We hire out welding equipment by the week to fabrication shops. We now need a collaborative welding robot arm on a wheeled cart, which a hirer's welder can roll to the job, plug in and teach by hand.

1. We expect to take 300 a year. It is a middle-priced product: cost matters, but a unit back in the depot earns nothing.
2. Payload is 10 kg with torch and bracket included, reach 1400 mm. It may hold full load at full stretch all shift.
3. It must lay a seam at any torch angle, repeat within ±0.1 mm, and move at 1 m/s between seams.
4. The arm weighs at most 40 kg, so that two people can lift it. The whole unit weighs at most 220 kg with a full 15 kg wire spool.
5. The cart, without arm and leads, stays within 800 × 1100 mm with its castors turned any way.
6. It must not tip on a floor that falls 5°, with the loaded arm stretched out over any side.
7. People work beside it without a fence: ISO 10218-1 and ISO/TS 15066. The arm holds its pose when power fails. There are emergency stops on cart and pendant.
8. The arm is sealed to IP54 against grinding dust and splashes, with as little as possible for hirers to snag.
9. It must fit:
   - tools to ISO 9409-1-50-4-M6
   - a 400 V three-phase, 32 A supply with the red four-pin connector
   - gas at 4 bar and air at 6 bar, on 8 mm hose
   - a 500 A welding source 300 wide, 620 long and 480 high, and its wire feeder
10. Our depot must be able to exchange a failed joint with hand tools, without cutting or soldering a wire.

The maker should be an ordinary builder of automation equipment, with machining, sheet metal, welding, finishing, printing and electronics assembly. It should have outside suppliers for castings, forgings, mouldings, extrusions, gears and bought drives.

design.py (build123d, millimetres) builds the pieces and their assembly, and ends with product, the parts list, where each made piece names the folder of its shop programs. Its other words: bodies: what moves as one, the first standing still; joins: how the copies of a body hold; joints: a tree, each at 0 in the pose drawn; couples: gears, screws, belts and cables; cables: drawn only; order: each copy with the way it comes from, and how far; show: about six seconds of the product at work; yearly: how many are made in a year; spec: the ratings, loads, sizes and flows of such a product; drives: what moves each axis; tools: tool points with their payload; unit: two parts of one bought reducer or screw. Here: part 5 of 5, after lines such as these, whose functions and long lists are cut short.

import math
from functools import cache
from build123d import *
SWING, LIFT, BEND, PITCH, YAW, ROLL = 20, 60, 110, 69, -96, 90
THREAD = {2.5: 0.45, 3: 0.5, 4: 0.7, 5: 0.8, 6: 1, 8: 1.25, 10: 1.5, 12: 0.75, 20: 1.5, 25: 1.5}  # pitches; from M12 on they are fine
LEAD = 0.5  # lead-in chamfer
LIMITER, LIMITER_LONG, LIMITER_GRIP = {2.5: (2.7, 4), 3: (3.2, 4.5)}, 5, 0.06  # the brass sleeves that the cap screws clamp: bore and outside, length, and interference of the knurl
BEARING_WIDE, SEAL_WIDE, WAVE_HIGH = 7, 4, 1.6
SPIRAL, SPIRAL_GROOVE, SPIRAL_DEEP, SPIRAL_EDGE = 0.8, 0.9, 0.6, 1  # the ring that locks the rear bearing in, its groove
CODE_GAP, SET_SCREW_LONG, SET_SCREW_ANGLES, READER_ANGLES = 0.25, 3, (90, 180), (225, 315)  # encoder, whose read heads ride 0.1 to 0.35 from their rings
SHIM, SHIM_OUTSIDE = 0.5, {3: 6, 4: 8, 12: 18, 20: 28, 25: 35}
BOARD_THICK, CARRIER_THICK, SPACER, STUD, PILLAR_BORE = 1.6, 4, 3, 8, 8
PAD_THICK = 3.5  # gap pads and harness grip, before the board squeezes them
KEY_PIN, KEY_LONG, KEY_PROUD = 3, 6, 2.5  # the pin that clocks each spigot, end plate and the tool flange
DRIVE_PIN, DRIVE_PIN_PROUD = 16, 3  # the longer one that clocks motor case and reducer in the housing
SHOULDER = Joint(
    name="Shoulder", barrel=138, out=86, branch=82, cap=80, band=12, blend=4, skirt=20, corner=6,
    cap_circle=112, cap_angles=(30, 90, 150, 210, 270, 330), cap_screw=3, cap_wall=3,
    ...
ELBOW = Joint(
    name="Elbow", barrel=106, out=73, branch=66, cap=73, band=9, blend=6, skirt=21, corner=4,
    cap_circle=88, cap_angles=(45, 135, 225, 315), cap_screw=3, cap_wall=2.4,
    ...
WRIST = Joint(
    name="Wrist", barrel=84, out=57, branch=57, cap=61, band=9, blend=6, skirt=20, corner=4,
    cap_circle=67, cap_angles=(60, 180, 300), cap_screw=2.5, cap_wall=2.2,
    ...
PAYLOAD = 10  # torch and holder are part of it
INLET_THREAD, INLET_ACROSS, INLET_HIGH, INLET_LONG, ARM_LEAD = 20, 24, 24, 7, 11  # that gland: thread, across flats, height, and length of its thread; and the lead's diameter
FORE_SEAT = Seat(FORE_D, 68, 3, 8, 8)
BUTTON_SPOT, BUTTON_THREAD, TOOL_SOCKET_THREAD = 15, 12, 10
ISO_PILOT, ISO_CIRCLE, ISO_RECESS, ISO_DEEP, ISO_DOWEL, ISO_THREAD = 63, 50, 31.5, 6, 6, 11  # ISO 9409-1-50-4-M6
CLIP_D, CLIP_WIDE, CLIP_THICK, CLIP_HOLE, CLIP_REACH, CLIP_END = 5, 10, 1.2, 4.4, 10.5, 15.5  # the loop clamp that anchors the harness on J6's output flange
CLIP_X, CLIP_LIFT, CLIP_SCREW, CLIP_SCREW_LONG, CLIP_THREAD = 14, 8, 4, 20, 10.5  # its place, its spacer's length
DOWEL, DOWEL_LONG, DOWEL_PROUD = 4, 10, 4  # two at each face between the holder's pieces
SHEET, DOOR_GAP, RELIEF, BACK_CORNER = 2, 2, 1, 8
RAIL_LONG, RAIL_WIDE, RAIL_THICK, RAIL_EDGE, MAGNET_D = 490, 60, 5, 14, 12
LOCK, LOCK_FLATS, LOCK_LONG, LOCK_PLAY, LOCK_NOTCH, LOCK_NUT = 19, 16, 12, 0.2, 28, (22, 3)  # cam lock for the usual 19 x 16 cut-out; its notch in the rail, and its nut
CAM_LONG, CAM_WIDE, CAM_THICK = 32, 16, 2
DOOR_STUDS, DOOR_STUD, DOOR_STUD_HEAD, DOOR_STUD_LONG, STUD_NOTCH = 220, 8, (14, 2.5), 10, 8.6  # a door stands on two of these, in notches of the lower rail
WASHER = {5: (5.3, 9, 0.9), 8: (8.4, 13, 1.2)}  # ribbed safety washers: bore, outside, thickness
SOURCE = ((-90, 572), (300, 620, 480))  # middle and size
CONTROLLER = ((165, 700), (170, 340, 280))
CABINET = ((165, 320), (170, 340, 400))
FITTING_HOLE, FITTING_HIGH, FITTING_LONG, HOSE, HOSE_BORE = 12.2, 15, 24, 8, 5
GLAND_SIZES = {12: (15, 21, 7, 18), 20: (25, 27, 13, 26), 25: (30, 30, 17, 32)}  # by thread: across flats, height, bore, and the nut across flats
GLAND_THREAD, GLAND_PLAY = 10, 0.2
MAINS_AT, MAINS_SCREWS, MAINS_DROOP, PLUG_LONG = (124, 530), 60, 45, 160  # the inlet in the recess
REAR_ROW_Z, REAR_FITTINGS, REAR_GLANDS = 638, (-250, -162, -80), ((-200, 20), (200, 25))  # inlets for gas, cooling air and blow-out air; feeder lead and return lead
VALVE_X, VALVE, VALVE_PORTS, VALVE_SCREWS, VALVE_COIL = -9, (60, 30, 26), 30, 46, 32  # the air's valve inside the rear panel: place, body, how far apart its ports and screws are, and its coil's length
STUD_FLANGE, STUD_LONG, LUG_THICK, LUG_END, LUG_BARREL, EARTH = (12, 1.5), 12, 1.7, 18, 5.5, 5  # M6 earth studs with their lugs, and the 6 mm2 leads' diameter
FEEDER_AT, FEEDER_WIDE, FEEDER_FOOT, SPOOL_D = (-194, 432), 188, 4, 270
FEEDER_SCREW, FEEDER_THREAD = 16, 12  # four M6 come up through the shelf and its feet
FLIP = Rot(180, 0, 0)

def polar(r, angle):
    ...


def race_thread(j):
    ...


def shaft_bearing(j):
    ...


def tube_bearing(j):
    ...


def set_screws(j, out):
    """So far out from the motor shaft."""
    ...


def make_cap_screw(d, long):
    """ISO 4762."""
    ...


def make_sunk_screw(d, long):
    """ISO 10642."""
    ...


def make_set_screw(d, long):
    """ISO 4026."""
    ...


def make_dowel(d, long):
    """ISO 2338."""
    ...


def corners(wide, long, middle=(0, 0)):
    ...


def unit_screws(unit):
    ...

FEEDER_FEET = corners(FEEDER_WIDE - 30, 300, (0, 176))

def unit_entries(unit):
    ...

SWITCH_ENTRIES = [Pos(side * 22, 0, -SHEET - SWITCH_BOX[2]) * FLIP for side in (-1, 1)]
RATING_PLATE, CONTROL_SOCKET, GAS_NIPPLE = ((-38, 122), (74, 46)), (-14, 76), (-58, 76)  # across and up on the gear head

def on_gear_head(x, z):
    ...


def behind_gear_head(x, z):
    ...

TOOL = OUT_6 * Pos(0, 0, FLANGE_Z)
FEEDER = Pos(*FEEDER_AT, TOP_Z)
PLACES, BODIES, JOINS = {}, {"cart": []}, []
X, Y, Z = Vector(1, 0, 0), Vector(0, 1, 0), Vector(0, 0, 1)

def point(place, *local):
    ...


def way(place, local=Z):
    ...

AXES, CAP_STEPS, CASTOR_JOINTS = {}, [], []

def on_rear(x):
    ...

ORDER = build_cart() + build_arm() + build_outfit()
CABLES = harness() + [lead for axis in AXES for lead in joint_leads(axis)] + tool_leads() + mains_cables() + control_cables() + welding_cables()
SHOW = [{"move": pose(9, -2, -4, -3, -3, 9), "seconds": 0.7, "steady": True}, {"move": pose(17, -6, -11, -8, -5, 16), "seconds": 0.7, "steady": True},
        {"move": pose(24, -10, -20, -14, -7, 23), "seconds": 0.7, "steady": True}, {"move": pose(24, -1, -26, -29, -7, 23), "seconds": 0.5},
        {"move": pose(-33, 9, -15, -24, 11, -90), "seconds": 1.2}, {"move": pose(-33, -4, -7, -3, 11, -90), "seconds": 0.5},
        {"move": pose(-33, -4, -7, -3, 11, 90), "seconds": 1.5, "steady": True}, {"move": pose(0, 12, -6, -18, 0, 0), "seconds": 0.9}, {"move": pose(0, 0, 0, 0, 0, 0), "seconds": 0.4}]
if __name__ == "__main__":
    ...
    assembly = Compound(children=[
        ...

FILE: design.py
        *[place * make_cap_screw(3, 10) for place in PLACES["Screw M3x10"]],  # Screw M3x10
        *[place * make_cap_screw(4, 16) for place in PLACES["Screw M4x16"]],  # Screw M4x16
        *[place * make_cap_screw(4, 25) for place in PLACES["Screw M4x25"]],  # Screw M4x25
        *[place * make_cap_screw(5, 40) for place in PLACES["Screw M5x40"]],  # Screw M5x40
        *[place * make_dowel(KEY_PIN, KEY_LONG) for place in PLACES["Key pin"]],  # Key pin
        *[place * make_dowel(KEY_PIN, DRIVE_PIN) for place in PLACES["Drive pin"]],  # Drive pin
        *[place * make_dowel(DOWEL, DOWEL_LONG) for place in PLACES["Holder dowel"]],  # Holder dowel
        *[place * make_set_screw(2.5, SET_SCREW_LONG) for place in PLACES["Set screw M2.5x3"]],  # Set screw M2.5x3
        *[place * make_cap_screw(5, 30) for place in PLACES["Screw M5x30"]],  # Screw M5x30
        *[place * make_sunk_screw(4, 12) for place in PLACES["Sunk screw M4x12"]],  # Sunk screw M4x12
        *[place * make_sunk_screw(4, 10) for place in PLACES["Sunk screw M4x10"]],  # Sunk screw M4x10
        *[place * make_cap_screw(3, 16) for place in PLACES["Screw M3x16"]],  # Screw M3x16
        *[place * make_cap_screw(3, 20) for place in PLACES["Screw M3x20"]],  # Screw M3x20
        *[place * make_cap_screw(4, 35) for place in PLACES["Screw M4x35"]],  # Screw M4x35
        *[place * make_sunk_screw(3, 8) for place in PLACES["Sunk screw M3x8"]],  # Sunk screw M3x8
        *[place * make_sunk_screw(FORE_SEAT.screw, FORE_SEAT.length) for place in PLACES["Forearm screw"]],  # Forearm screw
        *[place * make_cap_screw(2.5, 12) for place in PLACES["Screw M2.5x12"]],  # Screw M2.5x12
        *[place * make_cap_screw(3, 12) for place in PLACES["Screw M3x12"]],  # Screw M3x12
        PLACES["Screw M4x20"][0] * make_cap_screw(4, 20),  # Screw M4x20-1
        *[place * make_cap_screw(2.5, 16) for place in PLACES["Screw M2.5x16"]],  # Screw M2.5x16
        *[place * make_cap_screw(2.5, 20) for place in PLACES["Screw M2.5x20"]],  # Screw M2.5x20
        *[place * make_cap_screw(3, 30) for place in PLACES["Screw M3x30"]],  # Screw M3x30
        *[place * make_cap_screw(2.5, 6) for place in PLACES["Screw M2.5x6"]],  # Screw M2.5x6
        PLACES["Tool dowel"][0] * make_dowel(ISO_DOWEL, 12),  # Tool dowel-1
        *[place * make_cap_screw(6, 25) for place in PLACES["Screw M6x25"]],  # Screw M6x25
        *[place * make_cap_screw(6, 16) for place in PLACES["Screw M6x16"]],  # Screw M6x16
        *[place * make_cap_screw(5, 16) for place in PLACES["Screw M5x16"]],  # Screw M5x16
        *[place * make_cap_screw(5, 20) for place in PLACES["Screw M5x20"]],  # Screw M5x20
        *[place * make_cap_screw(6, 30) for place in PLACES["Screw M6x30"]],  # Screw M6x30
    ])

# ================================================================ the product
WHITE, GREEN, GREY, RED, ORANGE = "#f0ece8 paint", "#8fc257 plastic", "#77797a paint", "#d23f1e paint", "#e5602a paint"
ALUMINIUM, STEEL, GAS = "aluminium 6061-T6", "mild steel S235", "argon and carbon dioxide"
PIECES = {}


def made(name, material, finish):
    PIECES[name] = {"folder": name.lower().replace(" ", "_"), "material": material, "finish": finish}


def bought(name, unit, material, finish, grams, threads=()):
    PIECES[name] = {"bought": unit, "material": material, "finish": finish, "grams": grams, **({"threads": list(threads)} if threads else {})}


def thread(male, d, z0, z1, at=(0, 0), pitch=None):
    return {"male": male, "d": d, "pitch": pitch or THREAD[d], "from": [*at, z0], "to": [*at, z1]}


def port(d, place, deep):
    """A gland's thread that runs in from a place."""
    return {"male": False, "d": d, "pitch": 1.5, "from": point(place, 0, 0, 0), "to": point(place, 0, 0, -deep)}


# Grams of the bought parts of a joint: shoulder, elbow, wrist. Those of motors and ball bearings are their makers', the others are estimates
GRAMS = {"roller outer ring": (770, 340, 240), "roller inner ring": (500, 225, 125), "circular spline": (390, 162, 67), "flexspline": (200, 92, 67), "wave generator": (330, 140, 42),
         "stator": (425, 264, 69), "windings": (160, 100, 43), "rotor": (240, 149, 49), "bearing outer ring": (16, 13, 10), "bearing inner ring": (18, 14, 9), "wave spring": (3.8, 2.3, 0.9), "spiral ring": (2.4, 1.9, 1.2),
         "brake magnet": (340, 155, 78), "brake armature": (58, 34, 21), "brake disc": (8, 5, 3), "brake hub": (21, 15, 10), "motor encoder ring": (31, 27, 20), "output encoder ring": (11, 9, 6), "encoder reader": (8, 7, 5),
         "tube bearing outer ring": (3.4, 2.8, 1.5), "tube bearing inner ring": (3.6, 3, 1.6), "tube nut": (8, 5, 1.7), "gap pad": (3.5, 2, 1.3), "tube shim": (1.8, 1.2, 0.6), "pillar shim": (0.15, 0.08, 0.08),
         "output seal": (14, 8, 6), "shaft seal": (2, 1.5, 1), "nose seal": (2, 1.5, 1), "cable guard": (0.5, 0.4, 0.2), "pillar": (3.3, 1.8, 1.4), "spacer": (0.3, 0.2, 0.1)}

for size, j in enumerate((SHOULDER, ELBOW, WRIST)):
    steel, light = ("steel C45", "blackened steel"), (ALUMINIUM, "aluminium")
    for piece, material, finish in (("housing", "aluminium A356", WHITE), ("cap", "ABS", GREEN), ("gasket", "foam", "grey rubber"), ("band", "silicone", GREEN),
                                    ("slide ring", "acetal (POM)", "white plastic"), ("motor case", *(steel if j is SHOULDER else light)), ("end plate", *(steel if j is SHOULDER else light)),
                                    ("motor shaft", "alloy steel 42CrMo4", "steel"), ("output flange", *(light if j is WRIST else steel)), ("cable tube", *light),
                                    ("carrier plate", "aluminium 5052-H32", "aluminium"), ("harness grip", "rubber EPDM", "black rubber"), ("lane grip", "rubber EPDM", "black rubber"),
                                    ("drive board", "FR4", "green")):
        made(f"{j.name} {piece}", material, finish)
    # The gear set is a stock one; as for any cobot, its maker turns the flanges, the cam's bore and the output bearing to the joint's sizes and drills and slots them to order.
    # It seals the faces between the unit's own rings with O-rings of its own, which are not drawn
    reducer = (f"strain wave reducer, high-torque hat set {j.size}, {j.ratio} to 1, mean load {j.average} N m, peak {j.gear_peak}, "
               f"in a slim crossed roller unit {j.ring} across for a moment of {j.tilt} N m, with its seals")
    motor = f"frameless torque motor {j.stator} x {j.stack}, bore {j.rotor}, {j.motor_torque} N m, peak {j.motor_peak}, wound for {j.rpm} rpm at 48 V, with thermistor"
    bearing, steady = ("thin section bearing {} x {} x {}, radial".format(*sizes) for sizes in (shaft_bearing(j), tube_bearing(j)))
    brake = f"spring-applied brake {j.brake_torque} N m, 48 V, flat, with hexagon hub, bore {j.nose}, {j.brake} x {j.brake_long}"
    encoder = f"dual absolute magnetic encoder kit, 19 bit, 5 V, bores {j.nose} and {j.tube_seat}"
    set_threads = [{"male": False, "d": 2.5, "pitch": THREAD[2.5], "from": point(a, 0, 0, 0), "to": point(b, 0, 0, 0)} for a, b in zip(set_screws(j, SET_SCREW_LONG + LEAD), set_screws(j, 0))]
    for piece, unit, material, finish, threads in (
            ("roller outer ring", reducer, "steel", "steel", ()), ("flexspline", reducer, "steel", "steel", ()), ("circular spline", reducer, "steel", "blackened steel", ()), ("wave generator", reducer, "steel", "steel", ()),
            ("roller inner ring", reducer, "steel", "steel", [thread(False, j.bolt, j.ring_z, j.ring_z - race_thread(j), polar(j.spline_circle / 2, a)) for a in j.bolt_angles]),
            ("stator", motor, "steel", "blackened steel", ()), ("windings", motor, "copper", "copper", ()), ("rotor", motor, "steel", "nickel", ()),
            ("bearing outer ring", bearing, "steel", "steel", ()), ("bearing inner ring", bearing, "steel", "steel", ()),
            ("tube bearing outer ring", steady, "steel", "steel", ()), ("tube bearing inner ring", steady, "steel", "steel", ()),
            ("tube nut", f"thin lock nut M{j.tube_seat} x {THREAD[j.tube_seat]}, brass", "brass", "nickel", [thread(False, j.tube_seat, 0, -j.nut[1])]),
            ("wave spring", f"wave spring washer for bore {j.bearing}, {j.wave_thick} thick, free height {j.wave_free}, {j.preload} N at {WAVE_HIGH}", "spring steel", "blackened steel", ()),
            ("spiral ring", f"spiral retaining ring for bore {j.bearing}, {SPIRAL} thick", "spring steel", "steel", ()),
            ("brake magnet", brake, "steel", "zinc steel", ()), ("brake armature", brake, "steel", "steel", ()), ("brake disc", brake, "phenolic laminate", "dark grey", ()), ("brake hub", brake, "steel", "steel", ()),
            ("motor encoder ring", encoder, "steel", "dark grey", set_threads), ("output encoder ring", encoder, "steel", "dark grey", ()), ("encoder reader", encoder, "FR4", "blue plastic", ()),
            ("output seal", f"rotary shaft seal {j.spline} x {j.ring} x {SEAL_WIDE}, NBR", "rubber", "black rubber", ()),
            ("shaft seal", f"rotary shaft seal {j.journal} x {j.seal} x {SEAL_WIDE}, FKM", "rubber", "brown rubber", ()),
            ("nose seal", f"rotary shaft seal {j.nose} x {j.nose_seal} x {SEAL_WIDE}, FKM", "rubber", "brown rubber", ()),
            ("cable guard", f"slit ribbed rubber grommet for bore {j.tube_bore}", "rubber", "black rubber", ()),
            ("gap pad", f"self-adhesive thermal gap pad {j.pad[2]} x {j.pad[3]} x {PAD_THICK}, 3 W/mK", "silicone", "#b9a6c9 rubber", ()),
            *((piece, f"shim ring {d} x {SHIM_OUTSIDE[d]} x {SHIM}, steel, DIN 988", "steel", "steel", ()) for piece, d in (("tube shim", j.tube_seat), ("pillar shim", j.pillar_shim))),
            ("spacer", f"round spacer for M{j.small}, {SPACER} long, aluminium", "aluminium", "aluminium", ()),
            ("pillar", f"male-female hexagon standoff M{j.small} x {j.pillar} + {STUD}, aluminium", "aluminium", "aluminium",
             [thread(True, j.small, 0, -STUD), thread(False, j.small, j.pillar, j.pillar - PILLAR_BORE)])):
        bought(f"{j.name} {piece}", unit, material, finish, GRAMS[piece][size], threads)
    PIECES[f"{j.name} spiral ring"]["flexible"] = True
    PIECES[f"{j.name} cable tube"]["threads"] = [thread(True, j.tube_seat, j.tube_z, j.top - THREAD[j.tube_seat])]

for name in ("Foot", "Shoulder cone", "Upper arm tube", "Forearm tube", "Wrist sleeve", "Tool body"):
    made(name, ALUMINIUM, WHITE)
made("Forearm bend", "aluminium A356", WHITE)
made("Light ring", "acrylic", "#d8405a plastic")
made("Tool board", "FR4", "green")
made("Torch column", ALUMINIUM, "#18181a paint")
for name in ("Tool flange", "Torch plate", "Torch arm", "Torch clamp", "Clamp cap"):
    made(name, ALUMINIUM, "aluminium")
for name in ("Floor", "Deck", "Nose wall", "Recess", "Side frame", "Top", "Deck post", "Rear post", "Rail", "Rear panel"):
    made(name, STEEL, GREY)
for name in ("Front door", "Side door"):
    made(name, STEEL, RED)

# Cap screws are class 12.9 and countersunk ones 10.9. Every screw without a safety washer, and every pillar, goes in with medium threadlocker,
# which also seals the tapped holes that run through a wall; only the screws of the ABS caps go in dry, since it would craze them. The joins list only the threads
for name in PLACES:
    for kind, standard in (("Screw", "ISO4762"), ("Sunk screw", "ISO10642"), ("Button screw", "ISO7380"), ("Set screw", "ISO4026"), ("O-ring", "ORING")):
        if name.startswith(f"{kind} "):
            PIECES[name] = {"bought": name.replace(kind, standard)}
PIECES.update({"Forearm screw": {"bought": f"ISO10642 M{FORE_SEAT.screw}x{FORE_SEAT.length}", "finish": WHITE}, "Key pin": {"bought": f"ISO2338 {KEY_PIN}x{KEY_LONG}"},
               "Drive pin": {"bought": f"ISO2338 {KEY_PIN}x{DRIVE_PIN}"}, "Holder dowel": {"bought": f"ISO2338 {DOWEL}x{DOWEL_LONG}"},
               "Base dowel": {"bought": "ISO2338 8x16"}, "Tool dowel": {"bought": f"ISO2338 {ISO_DOWEL}x12"}, "Door magnet": {"bought": f"MAGNET {MAGNET_D}x{RAIL_THICK}"},
               "Earth nut": {"bought": "ISO7040 M6"}})

CASTOR = "braked swivel castor, black, polyurethane wheel 80 x 30, plate 100 x 85 with holes 80 x 60, 120 kg"
STOP = "slim emergency stop button for hole 22, yellow collar, head 40, twist release, 2 NC built in"
FITTING, SWITCH = "bulkhead push-in elbow M12 x 1, 8 mm hose, 10 bar", "enclosed main switch 400 V 32 A, 3-pole, lockable, hole 22"
MAINS_UNIT, BUTTON = "IEC 60309 angled appliance inlet with connector and cord grip, 3 poles and earth, 400 V 32 A", "sealed stainless push button M12 x 0.75, momentary, 24 V"
TORCH_UNIT, FEEDER_UNIT = "robot MIG/MAG torch 500 A, 22 degree neck, insulated grip with key hole, with cooling air and blow-out", "wire feeder 24 V 110 W with gas valve, control and 500 A welding sockets with their plugs, and 15 kg spool"
SCREEN_UNIT = "touch screen pendant 9 inch, 24 V 10 W, with two-channel emergency stop and three-position enabling switch, on its rubber-shod stand"
LOCK_UNIT = f"quarter-turn key cam lock {LOCK} x {LOCK_LONG}, head 22, with cranked cam {CAM_LONG}"
bought("Castor plate", CASTOR, "zinc steel", "zinc steel", 295)
bought("Castor fork", CASTOR, "zinc steel", "blackened steel", 357)
bought("Castor wheel", CASTOR, "polyurethane", "black plastic", 110)
bought("Door lock", LOCK_UNIT, "zinc", "chrome", 27, [thread(True, LOCK, 0, -LOCK_LONG, pitch=1)])
bought("Lock nut", LOCK_UNIT, "steel", "zinc steel", 3, [thread(False, LOCK, 0, -LOCK_NUT[1], pitch=1)])
bought("Lock cam", LOCK_UNIT, "steel", "zinc steel", 10)
bought("Door stud", f"headed weld stud {DOOR_STUD} x {DOOR_STUD_LONG}, head {DOOR_STUD_HEAD[0]}", "steel", "copper", 6)
bought("Air valve", "solenoid valve 2/2, normally closed, 24 V 3 W, 10 bar, push-in ports for 8 mm hose", "aluminium", "aluminium", 170, [thread(False, 5, 0, 8, (side * VALVE_SCREWS / 2, 0)) for side in (-1, 1)])
for d, (bore, outside, thick) in WASHER.items():
    bought(f"Safety washer M{d}", f"ribbed safety washer {bore} x {outside} x {thick}", "spring steel", "zinc steel", {5: 0.3, 8: 0.7}[d])
bought("Earth stud", f"earthing weld stud M6 x {STUD_LONG} with flange {STUD_FLANGE[0]}, copper plated", "steel", "copper", 4, [thread(True, 6, STUD_FLANGE[1], STUD_FLANGE[1] + STUD_LONG)])
bought("Earth lug", "bare ring terminal 6 mm2, M6", "copper", "tin", 2.1)
bought("Hose clip", f"moulded nylon loop clamp for a hose of {HOSE} mm, {CLIP_WIDE} wide, M5", "PA6", "black plastic", 0.7)
for d, thinnest, grams in ((12, 3.5, 4), (20, 7, 13), (25, 9, 19)):
    gland_unit = f"black nylon cable gland with long thread M{d} x 1.5 x {GLAND_THREAD}, for cable {thinnest} to {GLAND_SIZES[d][2]} mm"
    bought(f"Gland M{d}", gland_unit, "PA6", "black plastic", grams, [thread(True, d, 0, -GLAND_THREAD, pitch=1.5)])
    if f"Gland nut M{d}" in PLACES:
        bought(f"Gland nut M{d}", gland_unit, "PA6", "black plastic", d / 10, [thread(False, d, 0, -6, pitch=1.5)])
bought("Hose fitting", FITTING, "brass", "black", 45, [thread(True, 12, 0, -12, pitch=1)])
bought("Red dust cap", "dust cap with strap for an 8 mm push-in fitting, red", "TPE", "#e5402a plastic", 3)
bought("Black dust cap", "dust cap with strap for an 8 mm push-in fitting, black", "TPE", "black plastic", 3)
bought("Fitting nut", FITTING, "brass", "nickel", 6, [thread(False, 12, 0, -5, pitch=1)])
bought("Display", "panel meter for welding volts and amps, 24 V 3 W, snap-in", "ABS", "black plastic", 220)
bought("Mains socket", MAINS_UNIT, "PA6", "light grey plastic", 260, [port(25, FLIP, GLAND_THREAD), *(thread(False, 5, 0, 11, spot) for spot in corners(MAINS_SCREWS, MAINS_SCREWS))])
bought("Mains plug", MAINS_UNIT, "PA6", "#b5301f plastic", 240, [thread(True, 32, 138, 150, pitch=1.5)])
bought("Plug nut", MAINS_UNIT, "PA6", "light grey plastic", 25, [thread(False, 32, 138, 152, pitch=1.5)])
bought("Main switch body", SWITCH, "PA6", "light grey plastic", 380, [thread(True, 22, -SHEET, 8, pitch=1.5), *(port(25, place, GLAND_THREAD + 1) for place in SWITCH_ENTRIES)])
bought("Main switch handle", SWITCH, "PA6", "black plastic", 45, [thread(False, 22, 0, 9, pitch=1.5)])
bought("Stop button body", STOP, "PA6", "yellow plastic", 42, [thread(True, 22, 0, -13, pitch=1.5)])
bought("Stop button head", STOP, "PA6", "red plastic", 14)
bought("Stop button nut", STOP, "PA6", "grey plastic", 4, [thread(False, 22, 0, -6, pitch=1.5)])
for name, unit, sold_as, grams in (("Welding source", SOURCE, "MIG/MAG inverter 500 A, 400 V three-phase, with fan and thermal cut-out", 52000),
                                   ("Controller", CONTROLLER, "robot controller 230 V, 48 V 1500 W supply with 30 A electronic fuse and brake chopper, safe axis limits, safety relay with two off-delayed stop outputs and a monitored contactor output, and fan", 8000),
                                   ("Switch cabinet", CABINET, "switch cabinet 400 V 32 A with fuses, contactor with 24 V coil and mirror contact, and 230 V transformer ahead of it", 12000)):
    bought(name, sold_as, "steel", "#202124 paint", grams,
           [*(thread(False, 8, 0, 14, spot) for spot in unit_screws(((0, 0), unit[1]))), *(port(size, place, GLAND_THREAD + 1) for size, place in unit_entries(unit))])
bought("Base gland", f"brass cable gland M{INLET_THREAD} x 1.5, cable 7 to 13 mm, IP68, with O-ring and screen contact", "brass", "nickel", 47, [thread(True, INLET_THREAD, 0, -INLET_LONG)])
for d, (bore, outside) in LIMITER.items():
    bought(f"Limiter M{d}", f"knurled compression limiter for M{d}, {bore} x {outside} x {LIMITER_LONG}", "brass", "brass", 0.3)
bought("Harness clip", f"moulded nylon loop clamp for a bundle of {CLIP_D} mm, {CLIP_WIDE} wide, M{CLIP_SCREW}", "PA6", "black plastic", 0.6)
bought("Clip spacer", f"round spacer for M{CLIP_SCREW}, {CLIP_LIFT} long, aluminium", "aluminium", "aluminium", 0.8)
bought("Button body", BUTTON, "stainless steel 304", "stainless steel", 6, [thread(True, BUTTON_THREAD, 0, -12)])
bought("Button plunger", BUTTON, "stainless steel 304", "stainless steel", 1)
bought("Tool socket", "M8 sensor socket, screw-in M10 x 0.75, 30 V 3 A", "brass", "nickel", 6, [thread(True, TOOL_SOCKET_THREAD, 0, -12, pitch=0.75)])
bought("Torch body", TORCH_UNIT, "PA6", "black plastic", 620)
bought("Torch neck", TORCH_UNIT, "stainless steel 304", "stainless steel", 260)
bought("Torch nozzle", TORCH_UNIT, "copper", "nickel", 150)
bought("Upper arm strap", "hook-and-loop strap 42 wide", "fabric", "black", 12)
bought("Forearm strap", "hook-and-loop cable wrap 84 wide", "fabric", "black", 25)
bought("Feeder frame", FEEDER_UNIT, "steel", ORANGE, 8500, [thread(False, 6, FEEDER_FOOT, FEEDER_FOOT + FEEDER_THREAD, spot) for spot in FEEDER_FEET])
bought("Feeder controls", FEEDER_UNIT, "PA6", "black plastic", 1400)
bought("Feeder plate", FEEDER_UNIT, "aluminium", "aluminium", 11)
bought("Feeder socket", FEEDER_UNIT, "aluminium", "aluminium", 22)
bought("Feeder control socket", FEEDER_UNIT, "aluminium", "aluminium", 22, [thread(True, 26, 6, 16, pitch=1.5)])
bought("Feeder control plug", FEEDER_UNIT, "aluminium", "aluminium", 55, [thread(False, 26, 7, 16, pitch=1.5)])
bought("Feeder welding socket", FEEDER_UNIT, "brass", "black plastic", 90)
bought("Feeder welding plug", FEEDER_UNIT, "brass", "black rubber", 150)
bought("Feeder nipple", FEEDER_UNIT, "brass", "nickel", 20)
bought("Feeder foot", FEEDER_UNIT, "rubber", "black rubber", 3)
bought("Feeder knob", FEEDER_UNIT, "ABS", "grey plastic", 15)
bought("Wire spool", FEEDER_UNIT, "steel", "copper", 15000)
bought("Screen case", SCREEN_UNIT, "ABS", "black plastic", 1100)
bought("Screen glass", SCREEN_UNIT, "glass", "#2a6fb5 plastic", 62)
bought("Screen stop button", SCREEN_UNIT, "PA6", "red plastic", 10)
bought("Screen enabling switch", SCREEN_UNIT, "PA6", "yellow plastic", 10)

# Where the arm would meet itself, the cart or the feeder sooner, the controller's collision model stops it.
# From -160 to -55 of J1, J2's barrel would pass within a finger's 25 mm of the shelf. On this cart the controller's safety-rated axis limit therefore stops J1 at -55,
# in hand guiding too, and the arm reaches the cart's left side by leaning J2 over the top
TRAVEL = {"J1": ("cart", "shoulder", -175 - SWING, 175 - SWING), "J2": ("shoulder", "upper arm", -85 - LIFT, 265 - LIFT), "J3": ("upper arm", "forearm", -160 - BEND, 160 - BEND),
          "J4": ("forearm", "wrist 1", -175 - PITCH, 175 - PITCH), "J5": ("wrist 1", "wrist 2", -355 - YAW, -5 - YAW), "J6": ("wrist 2", "tool", -175, 175)}

product = {
    "name": "Collaborative welding arm on a cart",
    "yearly": 300,
    "pieces": PIECES,
    "bodies": BODIES,
    "joins": JOINS,
    "joints": [{"name": axis, "type": "hinge", "on": on, "moves": moves, "at": point(AXES[axis]["case"], 0, 0, 0), "axis": way(AXES[axis]["case"], Z if moves == AXES[axis]["moving"] else -Z), "range": [low, high]}
               for axis, (on, moves, low, high) in TRAVEL.items()]
    + [{"name": f"{axis} rotor", "type": "hinge", "on": a["fixed"], "moves": f"{axis} rotor", "at": point(a["case"], 0, 0, 0), "axis": way(a["case"])} for axis, a in AXES.items()]
    + CASTOR_JOINTS,
    # The flexspline stands and the circular spline turns, which gives one more than the reducer's ratio
    "couples": [{"follows": f"{axis} rotor", "drive": axis, "ratio": a["size"].ratio + 1, "between": a["gears"], "unit": True} for axis, a in AXES.items()],
    # Motor torque x ratio x 0.75 gives 290, 129 and 32 N m all day, and 817, 364 and 91 for seconds; the reducers and the drives' current limits allow what is listed.
    # The controller holds the tool to 1.5 m/s and the rail to 30 A, so the full speeds are reached only close in, and a stop doesn't rock the cart
    "drives": [{"joint": axis, "by": a["motor"], "rated": a["size"].rated, "peak": a["size"].peak, "speed": a["size"].speed, "brake": True} for axis, a in AXES.items()],
    "tools": [{"on": "Tool flange-1", "at": point(TOOL, 0, 0, 0), "payload_kg": PAYLOAD}],
    # 400 V three-phase, 32 A, 4 x 6 mm2: red connector, inlet, main switch, switch cabinet (fuses), and from there the welding source, through the contactor, and the controller, at 230 V ahead of it.
    # Earth: the fourth core goes to every unit; from the cabinet a green-yellow lead goes to the frame, and one from the frame to each door and the rear panel, each on studs of its own.
    # 48 V, 30 A: controller (electronic fuse, chopper at 52 V), grey lead, base gland, then 4 mm2 red and black on XT60 from drive board to drive board as far as the elbow.
    # The grey lead's screen earths the arm through that gland.
    # 48 V, 12 A: from a fuse on the elbow's board, two cores a pole on Nano-Fit through the wrists; the last run, of 0.34 mm2, ends at a 2 A fuse on the tool board.
    # Every board has a surge diode, and each bridge's ripple goes into hybrid polymer cans: seven at a shoulder, five at the elbow, one at a wrist.
    # The violet cable carries CAN, terminated in the controller and on the tool board, and the two 24 V stop lines.
    # Each drive board feeds its motor through three phase leads (N m per A, rated and peak A: shoulder 0.21, 15, 21; elbow 0.165, 10.5, 16.5; wrist 0.165, 2.5, 4.5), its 48 V, 0.25 A brake
    # through the blue lead, and its two encoders with 5 V through the white lead; it reads the winding's thermistor through the yellow lead, and one of its own by the bridge.
    # A brake has the full voltage only while it opens; then the board chops it and holds it at half.
    # 24 V, 1.5 A: made on the tool board for the M8 socket. That board also reads the two buttons and lights the ring.
    # The stop buttons on the shelf and the pendant, and the pendant's enabling switch, go to the controller's safety relay. A stop is of category 1: the drives brake, and the relay drops both stop lines
    # when its delay is over. Without either line, a gate on each board opens the brake's circuit at once, and two more take the torque off 0.15 to 0.3 s later, when the brake has closed,
    # whatever the processor and the rail do; the rail stays on its chopper.
    # 24 V: from that relay to the contactor's coil, in a lead of four cores that brings its mirror contact back, so that a stop button takes the mains off source and feeder;
    # from the controller to the screen and the air valve; and from the source to the display and, through the blue lead and its plug, to the feeder's motor and gas valve.
    # Welding current, 70 mm2: source, the feeder's welding socket, torch cable, torch, work, return lead, source. The torch's grip insulates it from the arm.
    # Gas: inlet on the rear panel, elbow on the shelf, the feeder's rear nipple, its valve, its front nipple, torch socket.
    # Air to cool the torch: inlet, slope, torch socket. Air to blow the nozzle out: inlet, air valve, slope, torch socket. All three run on inside the torch cable.
    # Signal leads and cords are drawn as one cable each, the boards' plugs are drawn only as a straight run, the return lead's work clamp is left out, and hoses stand among the cables
    "cables": CABLES,
    "order": ORDER,
    "show": SHOW,
    "spec": {"grams": 220000, "volts": 400, "mates": [["Tool flange-1", f"PCD {ISO_CIRCLE}"]], "loads": [{"on": "Tool flange-1", "newtons": 10 * PAYLOAD, "way": [0, 0, -1], "at": point(TOOL, 0, 0, 0)}],
             # Each flow is named through its inlet, and the gas also through the feeder; between them and on to the torch it runs in hoses
             "flows": [*({"of": medium, "bar": bar, "in": point(on_rear(x), 0, FITTING_LONG - 2, FITTING_HIGH), "out": point(on_rear(x), 0, 0, -10), "bore": 4}
                         for x, medium, bar in zip(REAR_FITTINGS, (GAS, "air", "air"), (4, 6, 6))),
                       {"of": GAS, "bar": 4, "in": point(FEEDER * behind_gear_head(*GAS_NIPPLE), 0, 0, 14), "out": point(FEEDER * on_gear_head(*GAS_NIPPLE), 0, 0, 14), "bore": 3}]},
}
